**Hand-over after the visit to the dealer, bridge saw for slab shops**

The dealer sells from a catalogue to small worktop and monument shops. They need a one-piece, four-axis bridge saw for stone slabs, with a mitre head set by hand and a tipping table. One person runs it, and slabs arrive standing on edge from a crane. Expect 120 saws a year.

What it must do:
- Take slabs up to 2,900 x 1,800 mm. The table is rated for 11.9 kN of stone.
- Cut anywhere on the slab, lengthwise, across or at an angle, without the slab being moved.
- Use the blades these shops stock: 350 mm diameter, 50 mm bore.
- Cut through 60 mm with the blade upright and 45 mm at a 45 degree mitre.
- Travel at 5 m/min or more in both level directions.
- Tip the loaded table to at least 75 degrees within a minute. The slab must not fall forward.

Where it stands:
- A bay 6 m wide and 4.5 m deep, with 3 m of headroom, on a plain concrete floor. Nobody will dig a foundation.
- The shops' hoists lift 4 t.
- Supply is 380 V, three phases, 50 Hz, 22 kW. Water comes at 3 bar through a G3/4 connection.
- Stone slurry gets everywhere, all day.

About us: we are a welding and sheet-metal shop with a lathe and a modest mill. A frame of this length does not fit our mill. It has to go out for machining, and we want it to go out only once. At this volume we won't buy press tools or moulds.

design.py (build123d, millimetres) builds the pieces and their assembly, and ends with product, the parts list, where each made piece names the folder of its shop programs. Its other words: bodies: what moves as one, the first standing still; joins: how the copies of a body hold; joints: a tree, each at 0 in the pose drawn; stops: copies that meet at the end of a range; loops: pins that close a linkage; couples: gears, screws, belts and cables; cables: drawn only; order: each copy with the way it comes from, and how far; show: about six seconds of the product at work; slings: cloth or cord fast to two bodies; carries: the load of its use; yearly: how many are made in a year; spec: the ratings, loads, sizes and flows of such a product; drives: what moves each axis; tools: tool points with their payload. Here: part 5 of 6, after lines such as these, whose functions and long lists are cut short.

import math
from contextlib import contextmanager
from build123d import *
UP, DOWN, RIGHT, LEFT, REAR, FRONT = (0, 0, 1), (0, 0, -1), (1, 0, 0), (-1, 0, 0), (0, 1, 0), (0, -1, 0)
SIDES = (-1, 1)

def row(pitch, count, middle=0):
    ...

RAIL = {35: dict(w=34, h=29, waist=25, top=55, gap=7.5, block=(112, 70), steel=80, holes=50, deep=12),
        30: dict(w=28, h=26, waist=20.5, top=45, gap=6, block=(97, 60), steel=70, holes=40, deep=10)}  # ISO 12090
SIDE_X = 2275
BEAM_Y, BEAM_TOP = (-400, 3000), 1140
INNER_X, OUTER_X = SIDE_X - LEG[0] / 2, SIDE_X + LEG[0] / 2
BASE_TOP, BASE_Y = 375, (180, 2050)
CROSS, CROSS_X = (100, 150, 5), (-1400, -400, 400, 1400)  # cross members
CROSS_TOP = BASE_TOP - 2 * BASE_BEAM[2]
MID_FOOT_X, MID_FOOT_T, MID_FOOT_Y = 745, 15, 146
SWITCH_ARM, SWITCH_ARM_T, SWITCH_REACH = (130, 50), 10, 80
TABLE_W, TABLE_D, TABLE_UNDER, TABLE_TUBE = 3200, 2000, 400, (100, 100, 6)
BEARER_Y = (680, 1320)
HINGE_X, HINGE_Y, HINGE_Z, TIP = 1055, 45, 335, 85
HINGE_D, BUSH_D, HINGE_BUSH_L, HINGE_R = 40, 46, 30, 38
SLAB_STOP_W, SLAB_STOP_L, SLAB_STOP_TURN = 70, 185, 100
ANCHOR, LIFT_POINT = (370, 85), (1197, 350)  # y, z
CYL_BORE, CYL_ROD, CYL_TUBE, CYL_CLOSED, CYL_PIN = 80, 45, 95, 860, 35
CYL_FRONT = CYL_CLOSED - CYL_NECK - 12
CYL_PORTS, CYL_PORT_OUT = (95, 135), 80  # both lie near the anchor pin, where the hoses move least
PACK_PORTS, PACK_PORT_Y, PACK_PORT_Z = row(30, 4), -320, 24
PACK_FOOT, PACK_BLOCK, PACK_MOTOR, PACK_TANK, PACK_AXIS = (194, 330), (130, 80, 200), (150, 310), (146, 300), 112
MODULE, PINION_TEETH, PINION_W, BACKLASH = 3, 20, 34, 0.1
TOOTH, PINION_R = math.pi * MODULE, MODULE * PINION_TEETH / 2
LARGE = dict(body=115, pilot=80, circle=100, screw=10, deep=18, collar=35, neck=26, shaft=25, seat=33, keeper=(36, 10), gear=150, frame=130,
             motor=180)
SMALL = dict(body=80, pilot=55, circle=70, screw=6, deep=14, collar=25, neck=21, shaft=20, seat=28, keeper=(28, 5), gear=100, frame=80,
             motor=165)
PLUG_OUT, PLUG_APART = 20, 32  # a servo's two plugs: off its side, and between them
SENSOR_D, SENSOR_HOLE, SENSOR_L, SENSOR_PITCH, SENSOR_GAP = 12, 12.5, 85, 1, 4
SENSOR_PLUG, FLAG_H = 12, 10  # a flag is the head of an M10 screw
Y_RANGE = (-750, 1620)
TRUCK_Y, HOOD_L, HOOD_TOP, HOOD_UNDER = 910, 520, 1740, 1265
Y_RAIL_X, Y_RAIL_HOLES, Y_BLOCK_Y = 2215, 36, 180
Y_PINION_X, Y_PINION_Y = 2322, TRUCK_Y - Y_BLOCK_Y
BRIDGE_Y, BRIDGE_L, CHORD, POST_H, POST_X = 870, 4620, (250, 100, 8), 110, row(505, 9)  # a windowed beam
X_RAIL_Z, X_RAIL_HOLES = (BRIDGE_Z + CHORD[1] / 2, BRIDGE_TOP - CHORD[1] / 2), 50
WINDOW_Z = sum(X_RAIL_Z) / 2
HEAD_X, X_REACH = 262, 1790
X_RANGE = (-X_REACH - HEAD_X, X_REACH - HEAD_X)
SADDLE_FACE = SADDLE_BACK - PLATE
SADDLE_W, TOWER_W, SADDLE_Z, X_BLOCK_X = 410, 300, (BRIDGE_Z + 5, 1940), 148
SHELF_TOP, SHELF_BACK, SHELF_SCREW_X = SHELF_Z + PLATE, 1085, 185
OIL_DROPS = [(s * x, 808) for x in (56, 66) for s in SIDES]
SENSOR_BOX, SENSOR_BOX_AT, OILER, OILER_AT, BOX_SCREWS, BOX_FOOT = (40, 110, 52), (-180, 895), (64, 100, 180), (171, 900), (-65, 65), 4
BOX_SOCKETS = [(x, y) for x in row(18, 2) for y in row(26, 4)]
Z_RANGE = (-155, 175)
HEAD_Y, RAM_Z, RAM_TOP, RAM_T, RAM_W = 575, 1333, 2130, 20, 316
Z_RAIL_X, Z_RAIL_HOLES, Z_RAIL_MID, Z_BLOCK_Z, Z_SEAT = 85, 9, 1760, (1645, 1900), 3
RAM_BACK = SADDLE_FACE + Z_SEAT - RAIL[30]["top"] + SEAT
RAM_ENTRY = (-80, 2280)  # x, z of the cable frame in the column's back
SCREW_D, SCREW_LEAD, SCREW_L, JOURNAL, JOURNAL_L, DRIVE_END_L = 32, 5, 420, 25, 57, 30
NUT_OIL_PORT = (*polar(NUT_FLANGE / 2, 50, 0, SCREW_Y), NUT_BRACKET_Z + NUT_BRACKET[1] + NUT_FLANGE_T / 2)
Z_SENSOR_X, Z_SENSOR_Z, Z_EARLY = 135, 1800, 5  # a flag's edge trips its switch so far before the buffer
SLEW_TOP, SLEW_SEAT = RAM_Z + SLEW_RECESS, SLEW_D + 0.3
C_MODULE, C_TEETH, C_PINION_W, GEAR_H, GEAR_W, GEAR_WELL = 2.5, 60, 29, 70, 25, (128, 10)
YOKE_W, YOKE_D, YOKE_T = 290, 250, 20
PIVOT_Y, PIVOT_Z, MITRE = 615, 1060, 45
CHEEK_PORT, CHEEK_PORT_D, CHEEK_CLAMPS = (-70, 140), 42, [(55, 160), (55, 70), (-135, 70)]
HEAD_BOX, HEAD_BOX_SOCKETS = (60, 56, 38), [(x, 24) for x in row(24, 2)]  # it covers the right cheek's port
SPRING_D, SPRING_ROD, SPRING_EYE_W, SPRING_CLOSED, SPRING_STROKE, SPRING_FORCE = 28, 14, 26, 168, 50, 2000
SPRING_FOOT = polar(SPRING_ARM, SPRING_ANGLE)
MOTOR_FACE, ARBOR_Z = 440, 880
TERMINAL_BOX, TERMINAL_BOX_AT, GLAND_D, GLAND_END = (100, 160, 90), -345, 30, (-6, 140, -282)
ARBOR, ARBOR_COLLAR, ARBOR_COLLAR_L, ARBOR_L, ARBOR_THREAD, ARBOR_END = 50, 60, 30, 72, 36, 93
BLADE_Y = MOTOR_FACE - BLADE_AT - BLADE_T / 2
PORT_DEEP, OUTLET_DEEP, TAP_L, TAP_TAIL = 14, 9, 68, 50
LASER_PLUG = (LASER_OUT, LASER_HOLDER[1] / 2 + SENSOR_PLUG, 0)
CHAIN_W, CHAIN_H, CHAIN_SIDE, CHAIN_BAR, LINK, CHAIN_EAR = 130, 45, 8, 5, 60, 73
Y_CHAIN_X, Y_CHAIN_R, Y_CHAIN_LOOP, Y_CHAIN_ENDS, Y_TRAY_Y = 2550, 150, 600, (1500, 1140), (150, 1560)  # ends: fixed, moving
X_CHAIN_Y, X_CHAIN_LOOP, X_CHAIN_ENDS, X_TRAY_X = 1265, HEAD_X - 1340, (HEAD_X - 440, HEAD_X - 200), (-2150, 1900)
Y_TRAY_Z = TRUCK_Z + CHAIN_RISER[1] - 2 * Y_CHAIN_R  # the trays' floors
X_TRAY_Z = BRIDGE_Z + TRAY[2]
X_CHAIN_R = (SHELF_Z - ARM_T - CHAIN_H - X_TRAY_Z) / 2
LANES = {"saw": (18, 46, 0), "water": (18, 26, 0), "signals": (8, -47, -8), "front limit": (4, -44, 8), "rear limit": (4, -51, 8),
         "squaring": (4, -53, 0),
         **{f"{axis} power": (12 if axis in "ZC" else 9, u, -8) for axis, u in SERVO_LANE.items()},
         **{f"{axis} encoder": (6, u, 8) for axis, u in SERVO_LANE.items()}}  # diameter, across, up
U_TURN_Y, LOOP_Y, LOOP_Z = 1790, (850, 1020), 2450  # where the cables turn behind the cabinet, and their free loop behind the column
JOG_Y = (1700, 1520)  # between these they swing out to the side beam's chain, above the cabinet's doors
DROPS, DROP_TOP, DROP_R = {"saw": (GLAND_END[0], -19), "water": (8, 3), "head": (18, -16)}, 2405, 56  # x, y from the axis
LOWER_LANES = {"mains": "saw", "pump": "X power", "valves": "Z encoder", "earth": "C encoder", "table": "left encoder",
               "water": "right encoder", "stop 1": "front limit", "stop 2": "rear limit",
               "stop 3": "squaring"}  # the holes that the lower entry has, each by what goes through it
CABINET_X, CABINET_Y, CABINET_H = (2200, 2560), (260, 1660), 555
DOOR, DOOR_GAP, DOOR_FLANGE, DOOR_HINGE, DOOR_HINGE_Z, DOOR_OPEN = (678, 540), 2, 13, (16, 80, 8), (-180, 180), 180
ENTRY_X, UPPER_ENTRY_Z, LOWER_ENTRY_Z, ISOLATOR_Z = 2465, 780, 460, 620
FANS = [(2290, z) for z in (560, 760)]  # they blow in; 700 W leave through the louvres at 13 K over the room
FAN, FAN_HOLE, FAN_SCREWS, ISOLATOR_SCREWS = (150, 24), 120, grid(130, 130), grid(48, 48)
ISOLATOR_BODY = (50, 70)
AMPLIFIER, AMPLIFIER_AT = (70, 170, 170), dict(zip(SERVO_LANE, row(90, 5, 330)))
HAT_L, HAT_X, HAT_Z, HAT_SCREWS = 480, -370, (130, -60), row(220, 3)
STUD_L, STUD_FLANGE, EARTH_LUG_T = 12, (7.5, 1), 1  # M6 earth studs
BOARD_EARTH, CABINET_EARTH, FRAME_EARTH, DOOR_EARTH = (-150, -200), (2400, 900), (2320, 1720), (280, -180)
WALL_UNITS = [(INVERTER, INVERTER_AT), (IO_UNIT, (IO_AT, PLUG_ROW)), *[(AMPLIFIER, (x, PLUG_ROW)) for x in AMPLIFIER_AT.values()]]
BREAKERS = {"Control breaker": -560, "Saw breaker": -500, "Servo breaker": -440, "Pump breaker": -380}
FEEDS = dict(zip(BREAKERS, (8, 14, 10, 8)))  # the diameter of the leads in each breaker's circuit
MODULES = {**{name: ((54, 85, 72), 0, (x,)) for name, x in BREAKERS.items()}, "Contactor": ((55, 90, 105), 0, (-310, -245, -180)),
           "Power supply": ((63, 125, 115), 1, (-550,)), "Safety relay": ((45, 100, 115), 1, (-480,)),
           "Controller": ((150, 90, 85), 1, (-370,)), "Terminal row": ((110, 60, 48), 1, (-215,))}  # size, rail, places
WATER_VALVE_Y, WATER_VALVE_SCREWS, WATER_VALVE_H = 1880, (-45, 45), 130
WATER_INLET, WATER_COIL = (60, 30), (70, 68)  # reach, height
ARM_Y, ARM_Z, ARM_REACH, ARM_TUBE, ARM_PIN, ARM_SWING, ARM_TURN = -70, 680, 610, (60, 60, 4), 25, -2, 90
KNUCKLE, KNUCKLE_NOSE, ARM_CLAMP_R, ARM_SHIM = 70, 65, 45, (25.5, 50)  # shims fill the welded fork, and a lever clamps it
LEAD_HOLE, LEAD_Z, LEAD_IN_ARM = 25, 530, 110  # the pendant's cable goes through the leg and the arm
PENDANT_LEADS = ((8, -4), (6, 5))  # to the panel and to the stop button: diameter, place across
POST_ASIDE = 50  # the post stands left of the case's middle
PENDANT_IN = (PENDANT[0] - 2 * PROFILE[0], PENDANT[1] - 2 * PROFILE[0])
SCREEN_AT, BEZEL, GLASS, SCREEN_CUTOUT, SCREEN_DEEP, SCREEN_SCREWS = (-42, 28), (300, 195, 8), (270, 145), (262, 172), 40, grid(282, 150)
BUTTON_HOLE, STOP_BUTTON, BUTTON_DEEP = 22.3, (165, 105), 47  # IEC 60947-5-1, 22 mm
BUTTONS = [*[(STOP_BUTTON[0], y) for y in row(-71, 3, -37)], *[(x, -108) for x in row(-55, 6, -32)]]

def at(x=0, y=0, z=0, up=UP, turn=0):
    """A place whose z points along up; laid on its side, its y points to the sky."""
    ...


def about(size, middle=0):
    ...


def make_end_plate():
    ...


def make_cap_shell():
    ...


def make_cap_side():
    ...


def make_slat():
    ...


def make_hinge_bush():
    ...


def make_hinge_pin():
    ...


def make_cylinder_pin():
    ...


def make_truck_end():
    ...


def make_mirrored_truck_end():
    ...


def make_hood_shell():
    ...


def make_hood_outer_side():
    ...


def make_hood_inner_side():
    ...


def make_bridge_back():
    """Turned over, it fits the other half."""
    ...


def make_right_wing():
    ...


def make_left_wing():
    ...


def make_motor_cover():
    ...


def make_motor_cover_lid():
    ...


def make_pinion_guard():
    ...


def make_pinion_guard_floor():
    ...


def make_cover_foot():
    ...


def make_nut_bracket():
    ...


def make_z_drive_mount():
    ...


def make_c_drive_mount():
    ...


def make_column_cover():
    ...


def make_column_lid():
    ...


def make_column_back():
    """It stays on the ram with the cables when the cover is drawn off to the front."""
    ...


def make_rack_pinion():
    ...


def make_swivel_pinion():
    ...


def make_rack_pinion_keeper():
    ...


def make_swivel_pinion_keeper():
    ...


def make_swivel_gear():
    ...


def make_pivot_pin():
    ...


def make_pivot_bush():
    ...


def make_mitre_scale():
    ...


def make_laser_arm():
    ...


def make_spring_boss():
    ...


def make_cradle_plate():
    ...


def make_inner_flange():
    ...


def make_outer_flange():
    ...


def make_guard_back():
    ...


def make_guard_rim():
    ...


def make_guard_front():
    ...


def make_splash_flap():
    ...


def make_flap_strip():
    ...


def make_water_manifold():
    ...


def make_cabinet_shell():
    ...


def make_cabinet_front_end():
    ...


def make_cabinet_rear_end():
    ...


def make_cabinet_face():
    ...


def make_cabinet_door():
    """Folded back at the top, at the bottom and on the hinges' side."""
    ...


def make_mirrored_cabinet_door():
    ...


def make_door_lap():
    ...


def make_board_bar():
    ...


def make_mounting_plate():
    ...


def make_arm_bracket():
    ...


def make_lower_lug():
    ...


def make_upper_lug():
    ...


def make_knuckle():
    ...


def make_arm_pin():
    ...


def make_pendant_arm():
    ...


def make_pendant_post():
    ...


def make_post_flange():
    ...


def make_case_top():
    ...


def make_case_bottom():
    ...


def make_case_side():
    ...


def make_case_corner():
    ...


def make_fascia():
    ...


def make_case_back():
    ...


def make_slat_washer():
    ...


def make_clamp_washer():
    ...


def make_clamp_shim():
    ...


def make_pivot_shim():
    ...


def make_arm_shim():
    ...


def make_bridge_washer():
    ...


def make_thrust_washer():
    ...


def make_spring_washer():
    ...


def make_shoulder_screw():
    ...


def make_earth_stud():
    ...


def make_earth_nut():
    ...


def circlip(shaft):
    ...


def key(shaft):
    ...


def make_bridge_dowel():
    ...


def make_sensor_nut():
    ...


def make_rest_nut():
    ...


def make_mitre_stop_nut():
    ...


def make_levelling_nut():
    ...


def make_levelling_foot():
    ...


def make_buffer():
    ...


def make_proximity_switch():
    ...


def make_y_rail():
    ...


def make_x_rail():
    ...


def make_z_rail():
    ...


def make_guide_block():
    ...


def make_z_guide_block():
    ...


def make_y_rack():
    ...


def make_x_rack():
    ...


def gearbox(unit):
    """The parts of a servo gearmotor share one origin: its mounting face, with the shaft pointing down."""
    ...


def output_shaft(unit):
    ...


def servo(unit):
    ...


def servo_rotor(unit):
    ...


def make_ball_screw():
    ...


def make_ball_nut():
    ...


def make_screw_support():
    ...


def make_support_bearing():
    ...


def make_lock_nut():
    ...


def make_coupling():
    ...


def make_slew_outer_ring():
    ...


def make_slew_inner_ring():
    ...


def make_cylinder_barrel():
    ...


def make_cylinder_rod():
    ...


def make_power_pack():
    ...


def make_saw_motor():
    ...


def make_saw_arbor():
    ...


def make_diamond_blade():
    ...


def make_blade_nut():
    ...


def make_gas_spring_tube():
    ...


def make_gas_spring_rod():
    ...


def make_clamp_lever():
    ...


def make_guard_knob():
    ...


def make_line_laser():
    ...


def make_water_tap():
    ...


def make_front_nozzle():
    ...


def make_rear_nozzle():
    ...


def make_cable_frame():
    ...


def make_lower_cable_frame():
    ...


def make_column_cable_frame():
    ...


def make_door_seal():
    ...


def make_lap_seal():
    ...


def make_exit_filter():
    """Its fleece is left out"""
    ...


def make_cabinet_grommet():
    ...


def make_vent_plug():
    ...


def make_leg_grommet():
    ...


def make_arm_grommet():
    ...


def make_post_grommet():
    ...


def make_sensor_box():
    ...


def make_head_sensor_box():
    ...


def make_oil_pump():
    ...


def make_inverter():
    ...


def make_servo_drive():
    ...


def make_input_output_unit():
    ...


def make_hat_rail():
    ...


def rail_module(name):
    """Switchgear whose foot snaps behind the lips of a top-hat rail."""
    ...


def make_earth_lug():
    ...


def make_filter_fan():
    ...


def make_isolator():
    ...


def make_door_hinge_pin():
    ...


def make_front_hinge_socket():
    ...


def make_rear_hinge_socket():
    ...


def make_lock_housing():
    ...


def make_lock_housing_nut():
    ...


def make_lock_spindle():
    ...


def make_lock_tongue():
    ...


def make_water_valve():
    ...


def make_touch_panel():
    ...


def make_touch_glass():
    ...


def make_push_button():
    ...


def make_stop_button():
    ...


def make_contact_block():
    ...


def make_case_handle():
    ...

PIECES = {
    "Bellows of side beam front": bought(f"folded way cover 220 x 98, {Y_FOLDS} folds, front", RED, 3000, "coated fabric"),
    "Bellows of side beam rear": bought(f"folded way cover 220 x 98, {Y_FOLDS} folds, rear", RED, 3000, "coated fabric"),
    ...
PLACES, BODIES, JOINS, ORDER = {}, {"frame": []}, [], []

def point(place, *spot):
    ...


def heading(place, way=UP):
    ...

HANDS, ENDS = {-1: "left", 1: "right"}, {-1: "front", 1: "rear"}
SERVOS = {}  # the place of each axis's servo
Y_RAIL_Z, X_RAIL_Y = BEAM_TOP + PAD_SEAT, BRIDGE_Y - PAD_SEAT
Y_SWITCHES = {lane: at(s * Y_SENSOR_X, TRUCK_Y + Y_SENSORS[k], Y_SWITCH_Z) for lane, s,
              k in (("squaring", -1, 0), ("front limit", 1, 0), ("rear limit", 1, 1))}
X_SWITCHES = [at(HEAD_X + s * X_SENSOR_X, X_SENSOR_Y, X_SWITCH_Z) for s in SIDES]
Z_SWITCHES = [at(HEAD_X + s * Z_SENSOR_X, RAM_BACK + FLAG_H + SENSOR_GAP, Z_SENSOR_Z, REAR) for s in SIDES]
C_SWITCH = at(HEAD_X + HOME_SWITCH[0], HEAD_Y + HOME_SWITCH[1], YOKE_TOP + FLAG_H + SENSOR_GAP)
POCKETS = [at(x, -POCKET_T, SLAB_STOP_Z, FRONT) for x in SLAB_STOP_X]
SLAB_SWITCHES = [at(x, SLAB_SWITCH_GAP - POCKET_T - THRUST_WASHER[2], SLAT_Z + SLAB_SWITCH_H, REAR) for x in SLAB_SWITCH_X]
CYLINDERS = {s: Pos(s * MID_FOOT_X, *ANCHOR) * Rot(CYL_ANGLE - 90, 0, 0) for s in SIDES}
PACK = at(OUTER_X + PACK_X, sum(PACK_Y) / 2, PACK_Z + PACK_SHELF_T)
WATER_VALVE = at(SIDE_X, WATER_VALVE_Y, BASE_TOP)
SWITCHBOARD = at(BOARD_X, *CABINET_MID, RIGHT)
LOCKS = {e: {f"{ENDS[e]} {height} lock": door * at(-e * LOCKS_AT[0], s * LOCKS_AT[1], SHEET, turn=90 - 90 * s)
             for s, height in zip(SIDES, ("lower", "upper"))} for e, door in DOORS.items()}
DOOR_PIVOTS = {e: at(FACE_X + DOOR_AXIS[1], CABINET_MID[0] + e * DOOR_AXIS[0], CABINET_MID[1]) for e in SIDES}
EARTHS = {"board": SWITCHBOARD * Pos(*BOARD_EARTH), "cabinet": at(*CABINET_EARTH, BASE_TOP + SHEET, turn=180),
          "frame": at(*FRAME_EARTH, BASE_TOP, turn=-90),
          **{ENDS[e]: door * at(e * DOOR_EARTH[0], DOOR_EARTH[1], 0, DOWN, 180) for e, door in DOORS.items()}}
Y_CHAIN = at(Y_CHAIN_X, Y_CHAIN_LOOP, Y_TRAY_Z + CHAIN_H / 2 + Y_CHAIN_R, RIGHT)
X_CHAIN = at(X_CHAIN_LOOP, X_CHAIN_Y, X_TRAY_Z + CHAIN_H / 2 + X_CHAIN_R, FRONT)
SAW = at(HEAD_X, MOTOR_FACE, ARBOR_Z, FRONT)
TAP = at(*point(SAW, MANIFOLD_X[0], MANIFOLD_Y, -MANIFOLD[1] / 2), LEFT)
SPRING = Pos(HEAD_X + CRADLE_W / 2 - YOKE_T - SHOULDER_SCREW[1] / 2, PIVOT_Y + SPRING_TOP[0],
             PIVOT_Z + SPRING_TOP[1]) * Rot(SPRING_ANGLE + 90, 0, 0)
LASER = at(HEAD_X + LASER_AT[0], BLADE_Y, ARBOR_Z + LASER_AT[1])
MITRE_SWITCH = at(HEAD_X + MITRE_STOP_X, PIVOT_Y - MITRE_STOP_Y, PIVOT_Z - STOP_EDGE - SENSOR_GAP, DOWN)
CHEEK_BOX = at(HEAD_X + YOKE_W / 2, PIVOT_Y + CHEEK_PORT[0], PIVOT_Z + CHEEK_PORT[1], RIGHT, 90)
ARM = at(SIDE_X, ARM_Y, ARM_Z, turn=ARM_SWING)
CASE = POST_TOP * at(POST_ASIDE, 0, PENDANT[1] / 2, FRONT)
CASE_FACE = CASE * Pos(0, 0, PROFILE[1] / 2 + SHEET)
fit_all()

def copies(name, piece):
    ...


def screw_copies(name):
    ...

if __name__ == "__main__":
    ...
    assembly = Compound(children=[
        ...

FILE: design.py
        *copies("Cradle plate", make_cradle_plate()),  # Cradle plate
        *copies("Spring boss", make_spring_boss()),  # Spring boss
        *copies("Arm bracket", make_arm_bracket()),  # Arm bracket
        *copies("Lower lug", make_lower_lug()),  # Lower lug
        *copies("Upper lug", make_upper_lug()),  # Upper lug
        *copies("Knuckle", make_knuckle()),  # Knuckle
        *copies("Pendant arm", make_pendant_arm()),  # Pendant arm
        *copies("Pendant post", make_pendant_post()),  # Pendant post
        *copies("Post flange", make_post_flange()),  # Post flange
        *copies("End plate", make_end_plate()),  # End plate
        *copies("Truck end", make_truck_end()),  # Truck end
        *copies("Mirrored truck end", make_mirrored_truck_end()),  # Mirrored truck end
        *copies("Hood inner side", make_hood_inner_side()),  # Hood inner side
        *copies("Right wing", make_right_wing()),  # Right wing
        *copies("Left wing", make_left_wing()),  # Left wing
        *copies("Cover foot", make_cover_foot()),  # Cover foot
        *copies("Guard back", make_guard_back()),  # Guard back
        *copies("Flap strip", make_flap_strip()),  # Flap strip
        *copies("Cabinet face", make_cabinet_face()),  # Cabinet face
        *copies("Board bar", make_board_bar()),  # Board bar
        *copies("Cap shell", make_cap_shell()),  # Cap shell
        *copies("Cap side", make_cap_side()),  # Cap side
        *copies("Hood shell", make_hood_shell()),  # Hood shell
        *copies("Hood outer side", make_hood_outer_side()),  # Hood outer side
        *copies("Motor cover", make_motor_cover()),  # Motor cover
        *copies("Motor cover lid", make_motor_cover_lid()),  # Motor cover lid
        *copies("Column cover", make_column_cover()),  # Column cover
        *copies("Column lid", make_column_lid()),  # Column lid
        *copies("Column back", make_column_back()),  # Column back
        *copies("Guard rim", make_guard_rim()),  # Guard rim
        *copies("Guard front", make_guard_front()),  # Guard front

        *copies("Cabinet shell", make_cabinet_shell()),  # Cabinet shell
        *copies("Cabinet front end", make_cabinet_front_end()),  # Cabinet front end
        *copies("Cabinet rear end", make_cabinet_rear_end()),  # Cabinet rear end
        *copies("Cabinet door", make_cabinet_door()),  # Cabinet door
        *copies("Mirrored cabinet door", make_mirrored_cabinet_door()),  # Mirrored cabinet door
        *copies("Door lap", make_door_lap()),  # Door lap
        *copies("Pinion guard", make_pinion_guard()),  # Pinion guard
        *copies("Pinion guard floor", make_pinion_guard_floor()),  # Pinion guard floor
        *copies("Bridge back", make_bridge_back()),  # Bridge back
        *copies("Nut bracket", make_nut_bracket()),  # Nut bracket
        *copies("Z drive mount", make_z_drive_mount()),  # Z drive mount
        *copies("C drive mount", make_c_drive_mount()),  # C drive mount
        *copies("Rack pinion keeper", make_rack_pinion_keeper()),  # Rack pinion keeper
        *copies("Swivel pinion keeper", make_swivel_pinion_keeper()),  # Swivel pinion keeper
        *copies("Laser arm", make_laser_arm()),  # Laser arm
        *copies("Mitre scale", make_mitre_scale()),  # Mitre scale
        *copies("Fascia", make_fascia()),  # Fascia
        *copies("Case back", make_case_back()),  # Case back
        *copies("Mounting plate", make_mounting_plate()),  # Mounting plate
        *copies("Rack pinion", make_rack_pinion()),  # Rack pinion
        *copies("Swivel pinion", make_swivel_pinion()),  # Swivel pinion
        *copies("Swivel gear", make_swivel_gear()),  # Swivel gear
        *copies("Hinge pin", make_hinge_pin()),  # Hinge pin
        *copies("Cylinder pin", make_cylinder_pin()),  # Cylinder pin
        *copies("Arm pin", make_arm_pin()),  # Arm pin
        *copies("Pivot pin", make_pivot_pin()),  # Pivot pin
        *copies("Inner flange", make_inner_flange()),  # Inner flange
        *copies("Outer flange", make_outer_flange()),  # Outer flange
        *copies("Hinge bush", make_hinge_bush()),  # Hinge bush
        *copies("Pivot bush", make_pivot_bush()),  # Pivot bush
        *copies("Water manifold", make_water_manifold()),  # Water manifold
        *copies("Case top", make_case_top()),  # Case top
        *copies("Case bottom", make_case_bottom()),  # Case bottom
        *copies("Case side", make_case_side()),  # Case side
        *copies("Case corner", make_case_corner()),  # Case corner
        *copies("Slat", make_slat()),  # Slat
        *copies("Splash flap", make_splash_flap()),  # Splash flap
        *copies("Y rail", make_y_rail()),  # Y rail
        *copies("X rail", make_x_rail()),  # X rail
        *copies("Z rail", make_z_rail()),  # Z rail
        *copies("Guide block", make_guide_block()),  # Guide block
        *copies("Z guide block", make_z_guide_block()),  # Z guide block
        *copies("Y rack", make_y_rack()),  # Y rack
        *copies("X rack", make_x_rack()),  # X rack
        *copies("Travel gearbox", gearbox(LARGE)),  # Travel gearbox
        *copies("Travel output shaft", output_shaft(LARGE)),  # Travel output shaft
        *copies("Travel servo", servo(LARGE)),  # Travel servo
        *copies("Travel rotor", servo_rotor(LARGE)),  # Travel rotor
        *copies("Lift gearbox", gearbox(SMALL)),  # Lift gearbox
        *copies("Lift output shaft", output_shaft(SMALL)),  # Lift output shaft
        *copies("Lift servo", servo(SMALL)),  # Lift servo
        *copies("Lift rotor", servo_rotor(SMALL)),  # Lift rotor
        *copies("Swivel gearbox", gearbox(SMALL)),  # Swivel gearbox
        *copies("Swivel output shaft", output_shaft(SMALL)),  # Swivel output shaft
        *copies("Swivel servo", servo(SMALL)),  # Swivel servo
        *copies("Swivel rotor", servo_rotor(SMALL)),  # Swivel rotor
        *copies("Ball screw", make_ball_screw()),  # Ball screw
        *copies("Ball nut", make_ball_nut()),  # Ball nut
        *copies("Screw support", make_screw_support()),  # Screw support
        *copies("Support bearing", make_support_bearing()),  # Support bearing
        *copies("Lock nut", make_lock_nut()),  # Lock nut
        *copies("Coupling", make_coupling()),  # Coupling
        *copies("Slew outer ring", make_slew_outer_ring()),  # Slew outer ring
        *copies("Slew inner ring", make_slew_inner_ring()),  # Slew inner ring
        *copies("Cylinder barrel", make_cylinder_barrel()),  # Cylinder barrel
        *copies("Cylinder rod", make_cylinder_rod()),  # Cylinder rod
        *copies("Power pack", make_power_pack()),  # Power pack
        *copies("Saw motor", make_saw_motor()),  # Saw motor
        *copies("Saw arbor", make_saw_arbor()),  # Saw arbor
        *copies("Diamond blade", make_diamond_blade()),  # Diamond blade
        *copies("Blade nut", make_blade_nut()),  # Blade nut
        *copies("Clamp lever", make_clamp_lever()),  # Clamp lever
        *copies("Arm lever", make_clamp_lever()),  # Arm lever
        *copies("Gas spring tube", make_gas_spring_tube()),  # Gas spring tube
        *copies("Gas spring rod", make_gas_spring_rod()),  # Gas spring rod
        *copies("Shoulder screw", make_shoulder_screw()),  # Shoulder screw
        *copies("Guard knob", make_guard_knob()),  # Guard knob
        *copies("Line laser", make_line_laser()),  # Line laser
        *copies("Water tap", make_water_tap()),  # Water tap
        *copies("Front nozzle", make_front_nozzle()),  # Front nozzle
        *copies("Rear nozzle", make_rear_nozzle()),  # Rear nozzle
        *copies("Buffer", make_buffer()),  # Buffer
        *copies("Proximity switch", make_proximity_switch()),  # Proximity switch
        *copies("Slab switch", make_proximity_switch()),  # Slab switch
        *copies("Sensor nut", make_sensor_nut()),  # Sensor nut
        *copies("Sensor box", make_sensor_box()),  # Sensor box
        *copies("Head sensor box", make_head_sensor_box()),  # Head sensor box
        *copies("Oil pump", make_oil_pump()),  # Oil pump
        *copies("Cable frame", make_cable_frame()),  # Cable frame
        *copies("Lower cable frame", make_lower_cable_frame()),  # Lower cable frame
        *copies("Column cable frame", make_column_cable_frame()),  # Column cable frame
        *copies("Door seal", make_door_seal()),  # Door seal
        *copies("Lap seal", make_lap_seal()),  # Lap seal
        *copies("Exit filter", make_exit_filter()),  # Exit filter
        *copies("Cabinet grommet", make_cabinet_grommet()),  # Cabinet grommet
        *copies("Leg grommet", make_leg_grommet()),  # Leg grommet
        *copies("Arm grommet", make_arm_grommet()),  # Arm grommet
        *copies("Post grommet", make_post_grommet()),  # Post grommet
        *copies("Vent plug", make_vent_plug()),  # Vent plug
        *copies("Inverter", make_inverter()),  # Inverter
        *copies("Servo drive", make_servo_drive()),  # Servo drive
        *copies("Input output unit", make_input_output_unit()),  # Input output unit
        *copies("Hat rail", make_hat_rail()),  # Hat rail
        *copies("Control breaker", rail_module("Control breaker")),  # Control breaker
        *copies("Saw breaker", rail_module("Saw breaker")),  # Saw breaker
        *copies("Servo breaker", rail_module("Servo breaker")),  # Servo breaker
        *copies("Pump breaker", rail_module("Pump breaker")),  # Pump breaker
        *copies("Contactor", rail_module("Contactor")),  # Contactor
        *copies("Power supply", rail_module("Power supply")),  # Power supply
        *copies("Safety relay", rail_module("Safety relay")),  # Safety relay
        *copies("Controller", rail_module("Controller")),  # Controller
        *copies("Terminal row", rail_module("Terminal row")),  # Terminal row
        *copies("Earth lug", make_earth_lug()),  # Earth lug
        *copies("Earth stud", make_earth_stud()),  # Earth stud
        *copies("Earth nut", make_earth_nut()),  # Earth nut
        *copies("Filter fan", make_filter_fan()),  # Filter fan
        *copies("Isolator", make_isolator()),  # Isolator
        *copies("Water valve", make_water_valve()),  # Water valve
        *copies("Door hinge pin", make_door_hinge_pin()),  # Door hinge pin
        *copies("Front hinge socket", make_front_hinge_socket()),  # Front hinge socket
        *copies("Rear hinge socket", make_rear_hinge_socket()),  # Rear hinge socket
        *copies("Lock housing", make_lock_housing()),  # Lock housing
        *copies("Lock housing nut", make_lock_housing_nut()),  # Lock housing nut
        *copies("Lock spindle", make_lock_spindle()),  # Lock spindle
        *copies("Lock tongue", make_lock_tongue()),  # Lock tongue
        *copies("Touch panel", make_touch_panel()),  # Touch panel
        *copies("Touch glass", make_touch_glass()),  # Touch glass
        *copies("Push button", make_push_button()),  # Push button
        *copies("Stop button", make_stop_button()),  # Stop button
        *copies("Contact block", make_contact_block()),  # Contact block
        *copies("Case handle", make_case_handle()),  # Case handle
        *copies("Hinge circlip", circlip(HINGE_D)),  # Hinge circlip
        *copies("Cylinder circlip", circlip(CYL_PIN)),  # Cylinder circlip
        *copies("Arm circlip", circlip(ARM_PIN)),  # Arm circlip
        *copies("Travel key", key(LARGE["shaft"])),  # Travel key
        *copies("Small key", key(SMALL["shaft"])),  # Small key
        *copies("Arbor key", key(ARBOR)),  # Arbor key
        *copies("Slat washer", make_slat_washer()),  # Slat washer
        *copies("Clamp washer", make_clamp_washer()),  # Clamp washer
        *copies("Clamp shim", make_clamp_shim()),  # Clamp shim
        *copies("Pivot shim", make_pivot_shim()),  # Pivot shim
        *copies("Arm shim", make_arm_shim()),  # Arm shim
        *copies("Bridge washer", make_bridge_washer()),  # Bridge washer
        *copies("Thrust washer", make_thrust_washer()),  # Thrust washer
        *copies("Spring washer", make_spring_washer()),  # Spring washer
        *copies("Rest nut", make_rest_nut()),  # Rest nut
        *copies("Mitre stop nut", make_mitre_stop_nut()),  # Mitre stop nut
        *copies("Levelling foot", make_levelling_foot()),  # Levelling foot
        *copies("Levelling nut", make_levelling_nut()),  # Levelling nut
        *copies("Bridge dowel", make_bridge_dowel()),  # Bridge dowel
        *screw_copies("Rail screw"),  # Rail screw
        *screw_copies("Rack screw"),  # Rack screw
        *screw_copies("Cover screw"),  # Cover screw
        *screw_copies("Fitting screw"),  # Fitting screw
        *screw_copies("Entry screw"),  # Entry screw
        *screw_copies("Column entry screw"),  # Column entry screw
        *screw_copies("Switchboard screw"),  # Switchboard screw
        *screw_copies("End wall screw"),  # End wall screw
        *screw_copies("Exit filter screw"),  # Exit filter screw
        *screw_copies("Rest bolt"),  # Rest bolt
        *screw_copies("Hinge bolt"),  # Hinge bolt
        *screw_copies("Slat screw"),  # Slat screw
        *screw_copies("Travel gearbox screw"),  # Travel gearbox screw
        *screw_copies("Rack pinion screw"),  # Rack pinion screw
        *screw_copies("Truck end screw"),  # Truck end screw
        *screw_copies("Y block screw"),  # Y block screw
        *screw_copies("Chain arm screw"),  # Chain arm screw
        *screw_copies("Bridge bolt"),  # Bridge bolt
        *screw_copies("Z block screw"),  # Z block screw
        *screw_copies("X block screw"),  # X block screw
        *screw_copies("Switch flag"),  # Switch flag
        *screw_copies("Slew bearing screw"),  # Slew bearing screw
        *screw_copies("Swivel gear screw"),  # Swivel gear screw
        *screw_copies("Swivel gearbox screw"),  # Swivel gearbox screw
        *screw_copies("Swivel pinion screw"),  # Swivel pinion screw
        *screw_copies("Drive mount screw"),  # Drive mount screw
        *screw_copies("Saddle bolt"),  # Saddle bolt
        *screw_copies("Nut bracket bolt"),  # Nut bracket bolt
        *screw_copies("Ball nut screw"),  # Ball nut screw
        *screw_copies("Support screw"),  # Support screw
        *screw_copies("Lift gearbox screw"),  # Lift gearbox screw
        *screw_copies("Coupling set screw"),  # Coupling set screw
        *screw_copies("Wing screw"),  # Wing screw
        *screw_copies("Yoke screw"),  # Yoke screw
        *screw_copies("Saw motor bolt"),  # Saw motor bolt
        *screw_copies("Pivot screw"),  # Pivot screw
        *screw_copies("Laser screw"),  # Laser screw
        *screw_copies("Clamp bolt"),  # Clamp bolt
        *screw_copies("Mitre stop bolt"),  # Mitre stop bolt
        *screw_copies("Scale screw"),  # Scale screw
        *screw_copies("Manifold screw"),  # Manifold screw
        *screw_copies("Guard bolt"),  # Guard bolt
        *screw_copies("Flap screw"),  # Flap screw
        *screw_copies("Chain end screw"),  # Chain end screw
        *screw_copies("Way cover screw M4"),  # Way cover screw M4
        *screw_copies("Way cover screw M5"),  # Way cover screw M5
        *screw_copies("Arm bracket screw"),  # Arm bracket screw
        *screw_copies("Case screw"),  # Case screw
        *screw_copies("Fascia screw"),  # Fascia screw
        *screw_copies("Case back screw"),  # Case back screw
    ])


# ======== Cables and hoses

def cable(d, *route, finish="black rubber"):
    """A run through corners, bent at four diameters or at a corner's fourth number; a body's name says what carries the corners after it."""
    corners, carrier = [], "frame"
    for item in route:
        if isinstance(item, str):
            carrier = item
        else:
            corners.append((carrier, Vector(*item[:3]), item[3] if len(item) > 3 else 4 * d))
    ways = [(b[1] - a[1]).normalized() for a, b in zip(corners, corners[1:])]
    setbacks = [0, *[c[2] * math.tan(math.radians(u.get_angle(v)) / 2) for c, u, v in zip(corners[1:], ways, ways[1:])], 0]
    points = []
    for (first, a, _), (second, b, _), way, leave, arrive in zip(corners, corners[1:], ways, setbacks, setbacks[1:]):
        straight = (b - a).length - leave - arrive
        spots = [(first, a + way * leave),
                 (second, b - way * arrive)] if straight > 2 else [(first, a + (b - a) * leave / (leave + arrive))]
        points += [[carrier, [round(v, 1) for v in spot], [round(v, 3) for v in way]] for carrier, spot in spots
                   if not points or math.dist(spot, points[-1][1]) > 2]
    return {"d": d, "finish": finish, "through": points}


def terminal(name, k=0, dx=0, dz=0):
    """A point on the front of a unit in the cabinet."""
    if name in MODULES:
        size, hat, places = MODULES[name]
        return point(SWITCHBOARD, places[k] + dx, HAT_Z[hat] + dz, size[2])
    size, (x, z) = WALL_UNITS[["inverter", "I/O", *AMPLIFIER_AT].index(name)]
    return point(SWITCHBOARD, x + dx, z + dz, size[2])


def jumper(d, a, b, out=0, finish="black rubber"):
    x = max(a[0], b[0]) + 4 * d + out
    return cable(d, a, (x, *a[1:]), (x, *b[1:]), b, finish=finish)


def to_entry(start, lane, z, y):
    """From a terminal out through a lane of the entry frame at height z, as far as y."""
    _, u, v = LANES[lane]
    x, z = ENTRY_X + u, z - v
    drop = [(x, start[1], z)] if abs(start[2] - z) > 1 else []
    return [start, (x, *start[1:]), *drop, (x, y, z)]


def through_y_chain(lane):
    """Out to the side beam's chain, round it, and up behind the right hood."""
    _, u, v = LANES[lane]
    x, r = Y_CHAIN_X + u, Y_CHAIN_R - v
    low, high = about(2 * r, Y_CHAIN.position.Z)
    return [(ENTRY_X + u, JOG_Y[0], low), (x, JOG_Y[1], low), (x, Y_CHAIN_LOOP - r, low, r),
            "bridge", (x, Y_CHAIN_LOOP - r, high, r), (x, X_CHAIN_Y + u, high), (SIDE_X, X_CHAIN_Y + u, X_TRAY_Z + CHAIN_H / 2 + v)]


def to_bridge(lane, unit, dx=0):
    _, u, v = LANES[lane]
    start, low = [*terminal(unit, dx=dx)[:2], UPPER_ENTRY_Z - v], Y_TRAY_Z + CHAIN_H / 2 + v
    return [*to_entry(start, lane, UPPER_ENTRY_Z, U_TURN_Y), (ENTRY_X + u, U_TURN_Y, low), *through_y_chain(lane)]


def into_hood(lane, s, plug):
    """From the tray's end along the back of the bridge, into a hood and down onto a plug."""
    d, u, v = LANES[lane]
    (x, y, _), z, behind, turn = plug, X_TRAY_Z + CHAIN_H / 2 + v, BRIDGE_Y + CHORD[0] + 10 - u / 2, X_TRAY_X[1] + 150 + u
    side, top = s * (Y_PINION_X + 50 - u), HOOD_TOP - 50 + v
    return [(turn, X_CHAIN_Y + u, z), (turn, behind, z), (side, behind, z), (side, behind, top), (x, y, top), plug]


def to_carriage(lane, z):
    """Round the bridge's chain and up behind the carriage, as far as z."""
    _, u, v = LANES[lane]
    x, y, r = HEAD_X + RAM_ENTRY[0] - u, X_CHAIN_Y + u, X_CHAIN_R - v
    low, high = about(2 * r, X_CHAIN.position.Z)
    return [(X_CHAIN_LOOP - r, y, low, r), "carriage", (X_CHAIN_LOOP - r, y, high, r), (x, y, high), (x, y, z)]


def into_column(lane, y):
    """The free loop that takes up the lift, and on through the column's entry frame as far as y."""
    _, u, v = LANES[lane]
    x, z = HEAD_X + RAM_ENTRY[0] - u, RAM_ENTRY[1] - v
    return ["ram", (x, LOOP_Y[1], LOOP_Z - v, 100), (x, LOOP_Y[0], z, 100), (x, y, z)]


def to_ram(lane, y):
    return [*to_carriage(lane, LOOP_Z - LANES[lane][2]), *into_column(lane, y)]


def about_head(*corners):
    return [c if isinstance(c, str) else (HEAD_X + c[0], *c[1:]) for c in corners]


def servo_cables():
    for side, (kind, finish) in zip(SIDES, (("power", "orange rubber"), ("encoder", "green rubber"))):
        for axis, place in SERVOS.items():
            lane, unit = f"{axis} {kind}", SMALL if axis in "ZC" else LARGE
            d, u, v = LANES[lane]
            x, y, z = plug = point(place, unit["frame"] / 2 + PLUG_OUT, side * PLUG_APART / 2, unit["gear"] + unit["motor"])
            if axis == "X":
                rest = [*to_carriage(lane, z + 130 + v), (x, y, z + 130 + v), plug]
            elif axis in "ZC":
                *rest, last = to_ram(lane, y - 8 + (v if axis == "C" else -v))
                rest += [last, (*last[:2], z + 58 + v, 3 * d), (x, y, z + 58 + v, 3 * d), plug]
            else:
                rest = into_hood(lane, 1 if axis == "right" else -1, plug)
            yield cable(d, *to_bridge(lane, axis), *rest, finish=finish)


def down_the_column(lane):
    """In through the column's back, up under its lid and over to the swivel's axis."""
    x, y = DROPS[lane]
    *run, last = to_ram(lane, HEAD_Y + y)
    return [*run, (*last, DROP_R), (*last[:2], DROP_TOP, DROP_R), (HEAD_X + x, HEAD_Y + y, DROP_TOP, DROP_R)]


def head_cables():
    """Those that go on to the saw head cross the mitre's axis, where they only bend."""
    port_y, port_z, outside = PIVOT_Y + CHEEK_PORT[0], PIVOT_Z + CHEEK_PORT[1], YOKE_W / 2 + 30
    (x, y, z), drop_y = point(SAW, *GLAND_END), HEAD_Y + DROPS["saw"][1]
    yield cable(LANES["saw"][0], *to_bridge("saw", "inverter"), *down_the_column("saw"), "yoke", (x, drop_y, PIVOT_Z + PIVOT_Y - drop_y),
                "head", (x, PIVOT_Y + PIVOT_Z - z, z), (x, y, z))
    tail, outlet = point(TAP, -TAP_TAIL, 0, TAP_L), point(WATER_VALVE, 0, 0, WATER_VALVE_H)
    x, low, (u, v) = ENTRY_X + LANES["water"][1], Y_TRAY_Z + CHAIN_H / 2, DROPS["water"]
    yield cable(LANES["water"][0], outlet, (*outlet[:2], 620), (x, outlet[1], 720), (x, outlet[1], low), *through_y_chain("water"),
                *down_the_column("water"),
                *about_head("yoke", (u, HEAD_Y + v, port_z, DROP_R), (-outside, port_y - 8, port_z, DROP_R),
                            "head", (-outside, 660, 980), (-outside, 660, tail[2], 60)),
                (tail[0], 660, tail[2], 60), tail)
    for (u, v), plug, way in zip(HEAD_BOX_SOCKETS, (point(LASER, *LASER_PLUG), point(MITRE_SWITCH, 0, 0, SENSOR_L + SENSOR_PLUG)), (REAR, DOWN)):
        x, _, z = socket = point(CHEEK_BOX, u, -HEAD_BOX[1] / 2 - SENSOR_PLUG, v)
        back, low, ahead = PIVOT_Y + 40 + u / 4, PIVOT_Z - u / 4, MOTOR_FACE + 35
        rest = [(plug[0], ahead, plug[2])] if way == REAR else [(plug[0], ahead, plug[2] - 20), (*plug[:2], plug[2] - 20)]
        yield cable(4, "yoke", socket, (x, back, z), (x, back, low), "head", (x, PIVOT_Y - 25, low), (x, ahead, low), *rest, plug)
    sockets = [point(at(HEAD_X + SENSOR_BOX_AT[0], SENSOR_BOX_AT[1], SHELF_TOP), *spot, SENSOR_BOX[2] + SENSOR_PLUG)
               for spot in BOX_SOCKETS]
    over = lambda k, z: [(*sockets[k][:2], z), sockets[k]]
    yield cable(LANES["signals"][0], *to_bridge("signals", "I/O"), *to_carriage("signals", 1850), (sockets[3][0], 1100, 1850),
                *over(3, 1850))
    for k, switch, z in zip((7, 6), X_SWITCHES, (1800, 1815)):
        x, y, _ = plug = point(switch, 0, 0, SENSOR_L + SENSOR_PLUG)
        yield cable(4, "carriage", plug, (x, y, z), *([(x, y + 50, z), (sockets[k][0], y + 50, z)] if x > HEAD_X else []), *over(k, z))
    for k, switch, z in zip((4, 5), Z_SWITCHES, (1915, 1930)):
        x, y, _ = plug = point(switch, 0, 0, SENSOR_L + SENSOR_PLUG)
        yield cable(4, "carriage", plug, (x, y + 16, Z_SENSOR_Z), (x, y + 16, z), *([(HEAD_X - 120, y + 16, z)] if x > HEAD_X else []),
                    *over(k, z))
    x, y, z = HEAD_X + OILER_AT[0], OILER_AT[1] - 35, SHELF_TOP + OILER[2]
    yield cable(4, "carriage", (x, y, z), (x, y, 1945), *over(0, 1945))
    *run, last = into_column("front limit", RAM_BACK - 10)
    plug = point(C_SWITCH, 0, 0, SENSOR_L + SENSOR_PLUG)
    yield cable(4, "carriage", *over(2, 2150)[::-1], (last[0], 1150, LOOP_Z), *run, last, (*last[:2], 2200), (plug[0] - 25, last[1], 2200),
                (*plug[:2], 2150), plug)
    *run, last = into_column("rear limit", RAM_BACK - 10)
    x, y = DROPS["head"][0], HEAD_Y + DROPS["head"][1]
    yield cable(4, "carriage", *over(1, 2170)[::-1], (last[0], 1150, LOOP_Z), *run, last,
                *about_head((-62, *last[1:]), (-62, y - 35, last[2]), (x, y - 35, last[2]), (x, y, last[2]), "yoke", (x, y, port_z),
                            (90, port_y, port_z)), point(CHEEK_BOX, 0, 0, -SENSOR_PLUG))


def frame_cables():
    for k, (lane, switch) in enumerate(Y_SWITCHES.items()):
        yield cable(LANES[lane][0], *to_bridge(lane, "I/O", 12 * k - 12),
                    *into_hood(lane, 1 if switch.position.X > 0 else -1, point(switch, 0, 0, SENSOR_L + SENSOR_PLUG)))
    leave = lambda start, load, y: to_entry(start, LOWER_LANES[load], LOWER_ENTRY_Z, y)
    mains_x, switch_y = ENTRY_X + LANES[LOWER_LANES["mains"]][1], CABINET_Y[1] - ISOLATOR_BODY[1]
    yield cable(18, (mains_x, BEAM_Y[1], 9), (mains_x, 1900, 9), (mains_x, 1900, LOWER_ENTRY_Z), (mains_x, switch_y - 80, LOWER_ENTRY_Z),
                (ENTRY_X + 10, switch_y - 80, ISOLATOR_Z - 8), (ENTRY_X + 10, switch_y, ISOLATOR_Z - 8))
    feed = terminal("Terminal row", dx=40)
    yield cable(14, (ENTRY_X - 10, switch_y, ISOLATOR_Z + 10), (ENTRY_X - 10, feed[1], ISOLATOR_Z + 10), (feed[0] + 80, *feed[1:]),
                feed)
    x, y, z = point(PACK, 0, PACK_MOTOR[1], PACK_AXIS)
    yield cable(9, *leave(terminal("Contactor", 2, dz=-14), "pump", y + 60), (x, y + 60, z), (x, y, z))
    x, y, z = point(PACK, PACK_MOTOR[0] / 2, 0, PACK_AXIS)
    yield cable(6, *leave(terminal("I/O", dx=-18, dz=-50), "valves", 1830), (x + 60, 1830, z), (x + 60, y, z), (x, y, z))
    x, y, z = point(WATER_VALVE, WATER_COIL[0], 0, WATER_COIL[1])
    yield cable(6, *leave(terminal("I/O", dx=-6, dz=-50), "water", y), (x, y, z))
    x, y, z = CROSS_X[-1] + SWITCH_REACH, BEARER_Y[1], TABLE_UNDER - SENSOR_GAP - SENSOR_L - SENSOR_PLUG
    *run, last = leave(terminal("I/O", dx=6, dz=-50), "table", 1780)
    yield cable(6, *run, last, (*last[:2], z - 60), (x, last[1], z - 60), (x, y, z - 60), (x, y, z))
    for k, switch in enumerate(SLAB_SWITCHES):  # free along the table's hinge, where tipping hardly stretches them
        *run, last = leave(terminal("I/O", dx=12 * k - 12, dz=-60), f"stop {k + 1}", 1795 + 8 * k)
        x, y, z = point(switch, 0, 0, SENSOR_L + SENSOR_PLUG)
        side, behind, rise, over, under = 2165 - 8 * k, 245 + 8 * k, 1930 - 8 * k, 145 + 8 * k, 108 + 7 * k
        yield cable(4, *run, last, (*last[:2], 260), (side, last[1], 260), (side, behind, 260), (rise, behind, 260), (rise, behind, 384),
                    (rise, over, 384), "table", (1250, under, 392), (x, under, 392), (x, under, z), (x, y, z))


def oil_hoses():
    """Under the cross members, then in a free bow that lets the cylinder swing."""
    z = CROSS_TOP - CROSS[1] - 8
    for k, (across, (s, port)) in enumerate(zip(PACK_PORTS, [(s, port) for s in SIDES for port in CYL_PORTS[::-1]])):
        start, end, y = point(PACK, across, PACK_PORT_Y, PACK_PORT_Z), point(CYLINDERS[s], CYL_PORT_OUT, 0, port), 1040 - 20 * k
        x, tied = end[0] + 800 - port, end[1] - 60
        yield cable(14, start, (start[0], y, start[2]), (INNER_X, y, z), (x, y, z), (x, tied, z), (x - 120, tied, z),
                    (end[0] + 330, tied + 200, 170, 150), f"{HANDS[s]} barrel", (end[0] + 90, *end[1:]), end)


def earth_wires():
    ends = {name: [point(stud, 0, y, STUD_FLANGE[1] + 3.5) for y in (55, 25)] for name, stud in EARTHS.items()}
    starts = {name: terminal("Terminal row", dx=dx, dz=-16) for name,
              dx in zip(("front", "frame", "rear", "cabinet", "board"), row(12, 5, 24))}
    routes = {"frame": to_entry(starts["frame"], LOWER_LANES["earth"], LOWER_ENTRY_Z, FRAME_EARTH[1])}
    routes["frame"].append((*routes["frame"][-1][:2], ends["frame"][0][2]))
    for name, out in (("board", 30), ("cabinet", 131)):
        x, y, z = start = starts[name]
        routes[name] = [start, (x + out, y, z), (x + out, ends[name][0][1], 520)]
    for e, name in ENDS.items():  # a loop lets the door swing
        start, (x, y, _), behind, floor = starts[name], ends[name][0], CABINET_X[1] - 28, BASE_TOP + 8
        routes[name] = [start, (behind, *start[1:]), (behind, start[1], floor), (behind, y - 120 * e, floor), (behind, y - 120 * e, 700),
                        f"{name} door", (x, y, 700)]
    for name, route in routes.items():
        yield cable(5, *route, *ends[name], finish="yellow rubber")


def way_oil_lines():
    """From the oiler to the X and Z blocks and the ball nut; the gears, and the Y blocks behind their skirts, are greased by hand."""
    x, y, gap = OILER_AT[0] + 9, OILER_AT[1] - OILER[1] / 2, SADDLE_FACE - 7
    lower, upper = (z - s * RAIL[30]["block"][0] / 2 for s, z in zip(SIDES, Z_BLOCK_Z))
    for s, z, end in ((1, 1780, lower), (-1, 1822, lower), (-1, 1828, upper), (1, 1834, upper)):
        behind = [(x, y - 22, z), (-x, y - 22, z)] if s < 0 else []
        yield cable(4, *about_head("carriage", (x, y, z), *behind, (s * x, gap, z), (s * Z_RAIL_X, gap, z), (s * Z_RAIL_X, gap, end)),
                    finish="white plastic")
    x, (u, _, z) = OILER_AT[0] - OILER[0] / 2, NUT_OIL_PORT
    yield cable(4, *about_head("carriage", (x, y + 20, z), (u, y + 20, z), NUT_OIL_PORT), finish="white plastic")
    for k, (u, v) in enumerate(OIL_DROPS):
        z, rail_z, end = SHELF_TOP + 30 + 6 * k, X_RAIL_Z[k // 2], math.copysign(X_BLOCK_X - RAIL[35]["block"][0] / 2, u)
        yield cable(4, *about_head("carriage", (x, y + 20, z), (u, y + 20, z), (u, v, z), (u, v, rail_z), (end, v, rail_z)),
                    finish="white plastic")


def cabinet_wires():
    for k, breaker in enumerate(BREAKERS):
        yield jumper(FEEDS[breaker], terminal("Terminal row", dx=18 * k - 45), terminal(breaker, dz=-14), 60)
    for k, breaker in enumerate(list(BREAKERS)[1:]):
        yield jumper(FEEDS[breaker], terminal(breaker, dz=14), terminal("Contactor", k, dz=14), 12 * k)
    yield jumper(FEEDS["Saw breaker"], terminal("Contactor", 0, dz=-14), terminal("inverter", dx=-50, dz=-100))
    drives = list(AMPLIFIER_AT)
    yield jumper(FEEDS["Servo breaker"], terminal("Contactor", 1, dz=-14), terminal(drives[0], dx=-12, dz=-65), 10)
    for a, b in zip(drives, drives[1:]):
        yield jumper(FEEDS["Servo breaker"], terminal(a, dx=12, dz=-65), terminal(b, dx=-12, dz=-65))
    bus = ["Controller", "inverter", *drives, "I/O"]
    for a, b in zip(bus, bus[1:]):
        yield jumper(5, terminal(a, dx=14, dz=20), terminal(b, dx=-14, dz=20), finish="green rubber")
    low_voltage = [(terminal("Control breaker", dz=14), terminal("Power supply", dx=-15, dz=15)),
                   (terminal("Power supply", dx=15, dz=15), terminal("Safety relay", dx=-10, dz=15)),
                   (terminal("Power supply", dx=15, dz=-15), terminal("Controller", dx=-50, dz=-15)),
                   (terminal("Power supply", dx=-15, dz=-15), terminal("I/O", dx=-12, dz=-35)),
                   *[(terminal("Safety relay", dx=4 + 6 * k, dz=15), terminal("Contactor", k, dx=-18)) for k in range(3)],
                   (terminal("Contactor", 2, dx=18), terminal("I/O", dz=-35))]
    for a, b in low_voltage:
        yield jumper(4, a, b, 40, "blue rubber")
    for dx, unit in ((-12, "inverter"), (12, "I/O")):  # the instant contacts call the quick stop
        yield jumper(4, terminal("Safety relay", dx=dx, dz=-8), terminal(unit, dz=-20), 30, "red rubber")
    torque_off = ["inverter", *drives]
    yield jumper(4, terminal("Safety relay", dx=14), terminal("inverter", dx=-14, dz=-35), 20, "red rubber")
    for a, b in zip(torque_off, torque_off[1:]):
        yield jumper(4, terminal(a, dx=14, dz=-35), terminal(b, dx=-14, dz=-35), finish="red rubber")
    for (u, v), dz in zip(FANS, (-35, -25)):
        x, y, z = start = terminal("I/O", dx=16, dz=dz)
        yield cable(4, start, (x + 20, y, z), (x + 20, CABINET_Y[1] - 25, v), (u + FAN_HOLE / 2 - 1, CABINET_Y[1] - 25, v))

def pendant_cables():
    back_of = lambda spot, z=0: point(CASE_FACE, *spot, z - BUTTON_DEEP)
    ends = {"Controller": point(CASE_FACE, -4, 0, -SCREEN_DEEP), "Safety relay": back_of(STOP_BUTTON)}
    for (d, u), (unit, end) in zip(PENDANT_LEADS, ends.items()):
        x, y, z = start = terminal(unit, dz=-15)
        under, into = (point(ARM, u, -KNUCKLE_NOSE - LEAD_IN_ARM, v) for v in (LEAD_Z - ARM_Z, 8))
        yield cable(d, start, (x + 40, y, z), (x + 40, y, LEAD_Z - 16), (SIDE_X + u, y - 60, LEAD_Z - 16),
                    (SIDE_X + u, CABINET_Y[0] + 110, LEAD_Z - 16),
                    (SIDE_X + u, CABINET_Y[0] + 40, LEAD_Z), (SIDE_X + u, -40, LEAD_Z), "pendant", under, into,
                    point(ARM, u, -ARM_REACH, 8),
                    point(CASE, u - POST_ASIDE, -PENDANT_IN[1] / 2 + 25, 0), list(Vector(end) + Vector(heading(CASE, DOWN)) * 45), end)
    for k, (x, y) in enumerate(BUTTONS):
        socket = (SCREEN_AT[0] + 100 - 25 * k, SCREEN_AT[1] - 70)
        yield cable(3, "pendant", back_of((x, y)), back_of((x, y), -25), back_of(socket, -25), point(CASE_FACE, *socket, -SCREEN_DEEP),
                    finish="blue rubber")


# ======== Joints, gearing and drives

def joint(name, kind, on, moves, centre, axis, span=None, **more):
    return {"name": name, "type": kind, "on": on, "moves": moves, "at": list(centre), "axis": list(axis),
            **({"range": list(span)} if span else {}), **more}


PINION_FEED = math.radians(PINION_R)  # mm a degree
# servo: its parts, their copy, the body that carries it, gearbox ratio
GEARMOTORS = {"left": ("Travel", 1, "bridge", 40), "right": ("Travel", 2, "bridge", 40), "X": ("Travel", 3, "carriage", 40),
              "Z": ("Lift", 1, "ram", 10), "C": ("Swivel", 1, "ram", 35)}
STOPS_RAISED = {f"slab stop {k + 1}": SLAB_STOP_TURN for k in range(len(POCKETS))}
JOINTS = [
    joint("Y", "slide", "frame", "bridge", (Y_RAIL_X, TRUCK_Y, Y_RAIL_Z), REAR, Y_RANGE),
    joint("X", "slide", "bridge", "carriage", (HEAD_X, X_RAIL_Y, WINDOW_Z), RIGHT, X_RANGE, after={"mitre": 0}),
    joint("Z", "slide", "carriage", "ram", (HEAD_X, RAM_BACK, Z_RAIL_MID), UP, Z_RANGE, after={"mitre": 0}),
    joint("C", "hinge", "ram", "yoke", (HEAD_X, HEAD_Y, SLEW_TOP), UP, (-180, 180)),
    joint("mitre", "hinge", "yoke", "head", (HEAD_X, PIVOT_Y, PIVOT_Z), RIGHT, (0, MITRE), holds_by=["Clamp washer-1", "Yoke cheek-1"]),
    joint("spring tube", "hinge", "yoke", "spring tube", SPRING.position, RIGHT),
    joint("spring rod", "slide", "spring tube", "spring rod", point(SPRING, 0, 0, 2 * SPRING_D), heading(SPRING)),
    joint("blade", "hinge", "head", "arbor", (HEAD_X, MOTOR_FACE, ARBOR_Z), FRONT),
    joint("table", "hinge", "frame", "table", (0, HINGE_Y, HINGE_Z), RIGHT, (0, TIP),
          after={"Z": Z_RANGE[1], "Y": Y_RANGE[1], "C": 0, **STOPS_RAISED}),
    *[joint(f"slab stop {k}", "hinge", "table", f"slab stop {k}", pocket.position, FRONT, (0, SLAB_STOP_TURN),
            holds_by=[f"Spring washer-{k}", f"Slab stop-{k}"]) for k, pocket in enumerate(POCKETS, 1)],
    joint("pendant", "hinge", "frame", "pendant", ARM.position, UP, (0, ARM_TURN), holds_by=["Clamp washer-3", "Lower lug-1"]),
]
COUPLES = [
    {"follows": "left output", "drive": "Y", "ratio": -1 / PINION_FEED, "between": ["Rack pinion-1", "Y rack-1"]},
    {"follows": "right output", "drive": "Y", "ratio": 1 / PINION_FEED, "between": ["Rack pinion-2", "Y rack-2"]},
    {"follows": "X output", "drive": "X", "ratio": -1 / PINION_FEED, "between": ["Rack pinion-3", "X rack-1"]},
    {"follows": "Z output", "drive": "Z", "ratio": 360 / SCREW_LEAD, "between": ["Ball screw-1", "Ball nut-1"], "unit": True},
    {"follows": "C output", "drive": "C", "ratio": -C_TEETH / PINION_TEETH, "between": ["Swivel pinion-1", "Swivel gear-1"]},
]
for axis, (kind, copy, carrier, ratio) in GEARMOTORS.items():
    JOINTS += [joint(f"{axis} {part}", "hinge", carrier, f"{axis} {part}", SERVOS[axis].position, UP) for part in ("output", "rotor")]
    COUPLES.append({"follows": f"{axis} rotor", "drive": f"{axis} output", "ratio": ratio, "unit": True,
                    "between": [f"{kind} rotor-{copy}", f"{kind} output shaft-{copy}"]})
for s, hand in HANDS.items():
    JOINTS += [joint(f"{hand} barrel", "hinge", "frame", f"{hand} barrel", CYLINDERS[s].position, RIGHT),
               joint(f"{hand} rod", "slide", f"{hand} barrel", f"{hand} rod", point(CYLINDERS[s], 0, 0, CYL_FRONT), heading(CYLINDERS[s]))]
UNLOCKED = {e: dict.fromkeys(LOCKS[e], 90) for e in SIDES}
OPENED_FIRST = {-1: {**UNLOCKED[1], "rear door": 90, **UNLOCKED[-1]}, 1: UNLOCKED[1]}
for e, end in ENDS.items():
    JOINTS.append(joint(f"{end} door", "hinge", "frame", f"{end} door", DOOR_PIVOTS[e].position, (0, 0, e), (0, DOOR_OPEN),
                        after=OPENED_FIRST[e], lifts_off=True))
    JOINTS += [joint(name, "hinge", f"{end} door", name, lock.position, RIGHT, holds_by=[f"Lock spindle-{k}", f"Lock housing-{k}"])
               for k, (name, lock) in enumerate(LOCKS[e].items(), e + 2)]

product = {
    "name": "Monoblock four-axis bridge saw for stone slabs",
    "yearly": 120,
    "pieces": PIECES,
    "bodies": BODIES,  # a drag chain rolls between two bodies; it is listed with the one that holds its fixed end
    "joins": JOINS,
    "joints": JOINTS,
    "stops": [  # where a stop has a twin on the other side, one is named
        {"joint": "Y", "at": Y_RANGE[0], "between": ["Truck end-2", "Buffer-3"]},
        {"joint": "Y", "at": Y_RANGE[1], "between": ["Mirrored truck end-2", "Buffer-4"]},
        {"joint": "X", "at": X_RANGE[0], "between": ["Left wing-1", "Buffer-5"]},
        {"joint": "X", "at": X_RANGE[1], "between": ["Right wing-1", "Buffer-6"]},
        {"joint": "Z", "at": Z_RANGE[0], "between": ["Ram plate-1", "Buffer-7"]},
        {"joint": "Z", "at": Z_RANGE[1], "between": ["Ram plate-1", "Buffer-8"]},
        *[{"joint": "mitre", "at": end, "between": [f"Mitre stop bolt-{k}", "Yoke cheek-1"]} for k, end in enumerate((0, MITRE), 1)],
        *[{"joint": "pendant", "at": end, "between": ["Arm lever-1", "Lower lug-1"]} for end in (0, ARM_TURN)],
        *[{"joint": name, "at": end, "between": [f"Slab stop-{k}", f"Pocket wall-{k}"]} for k, name in enumerate(STOPS_RAISED, 1)
          for end in (0, SLAB_STOP_TURN)],
        {"joint": "table", "at": 0, "between": ["Table rear tube-1", "Rest bolt-1"]},
        {"joint": "table", "at": TIP, "between": ["Cylinder rod-1", "Cylinder barrel-1"]},
        {"joint": "front door", "at": 0, "between": ["Cabinet door-1", "Door seal-1"]},
        {"joint": "rear door", "at": 0, "between": ["Mirrored cabinet door-1", "Door seal-1"]},
    ],
    "loops": [*[{"between": [f"{hand} rod", "table"], "at": [s * MID_FOOT_X, *LIFT_POINT], "axis": list(RIGHT)} for s,
                hand in HANDS.items()],
              {"between": ["spring rod", "head"], "at": [SPRING.position.X, PIVOT_Y + SPRING_FOOT[0], PIVOT_Z + SPRING_FOOT[1]],
               "axis": list(RIGHT)}],
    "couples": COUPLES,
    "drives": [
        # The servo drives' torque limits hold each axis to what its keys and its ball screw bear.
        # Y has a servo at each end and the table two cylinders; one of each is named, with the sum of both
        {"joint": "Y", "by": ["Travel servo-2", "Travel rotor-2"], "rated": 8000, "peak": 10000, "speed": 108, "brake": False},
        {"joint": "X", "by": ["Travel servo-3", "Travel rotor-3"], "rated": 4000, "peak": 5000, "speed": 108, "brake": False},
        {"joint": "Z", "by": ["Lift servo-1", "Lift rotor-1"], "rated": 6000, "peak": 12000, "speed": 20, "brake": True},
        {"joint": "C", "by": ["Swivel servo-1", "Swivel rotor-1"], "rated": 220, "peak": 290, "speed": 30, "brake": True},
        {"joint": "blade", "by": ["Saw motor-1", "Saw arbor-1"], "rated": 43, "peak": 65, "speed": 17400, "brake": False},
        # The table's brake is the cylinders' load-holding valves
        {"joint": "table", "by": ["Cylinder barrel-1", "Cylinder rod-1"], "rated": 25000, "peak": 30000, "speed": 2, "brake": True},
    ],
    "tools": [{"on": "Outer flange-1", "at": [HEAD_X, BLADE_Y, ARBOR_Z], "payload_kg": 5}],
    # The bellows fold between their two bodies, but never pull taut or stop them
    "slings": [*[[f"Bellows of side beam {end}-{k}", "frame", "bridge"] for end in ENDS.values() for k in (1, 2)],
               *[[f"Bellows of bridge {hand}-1", "bridge", "carriage"] for hand in HANDS.values()]],
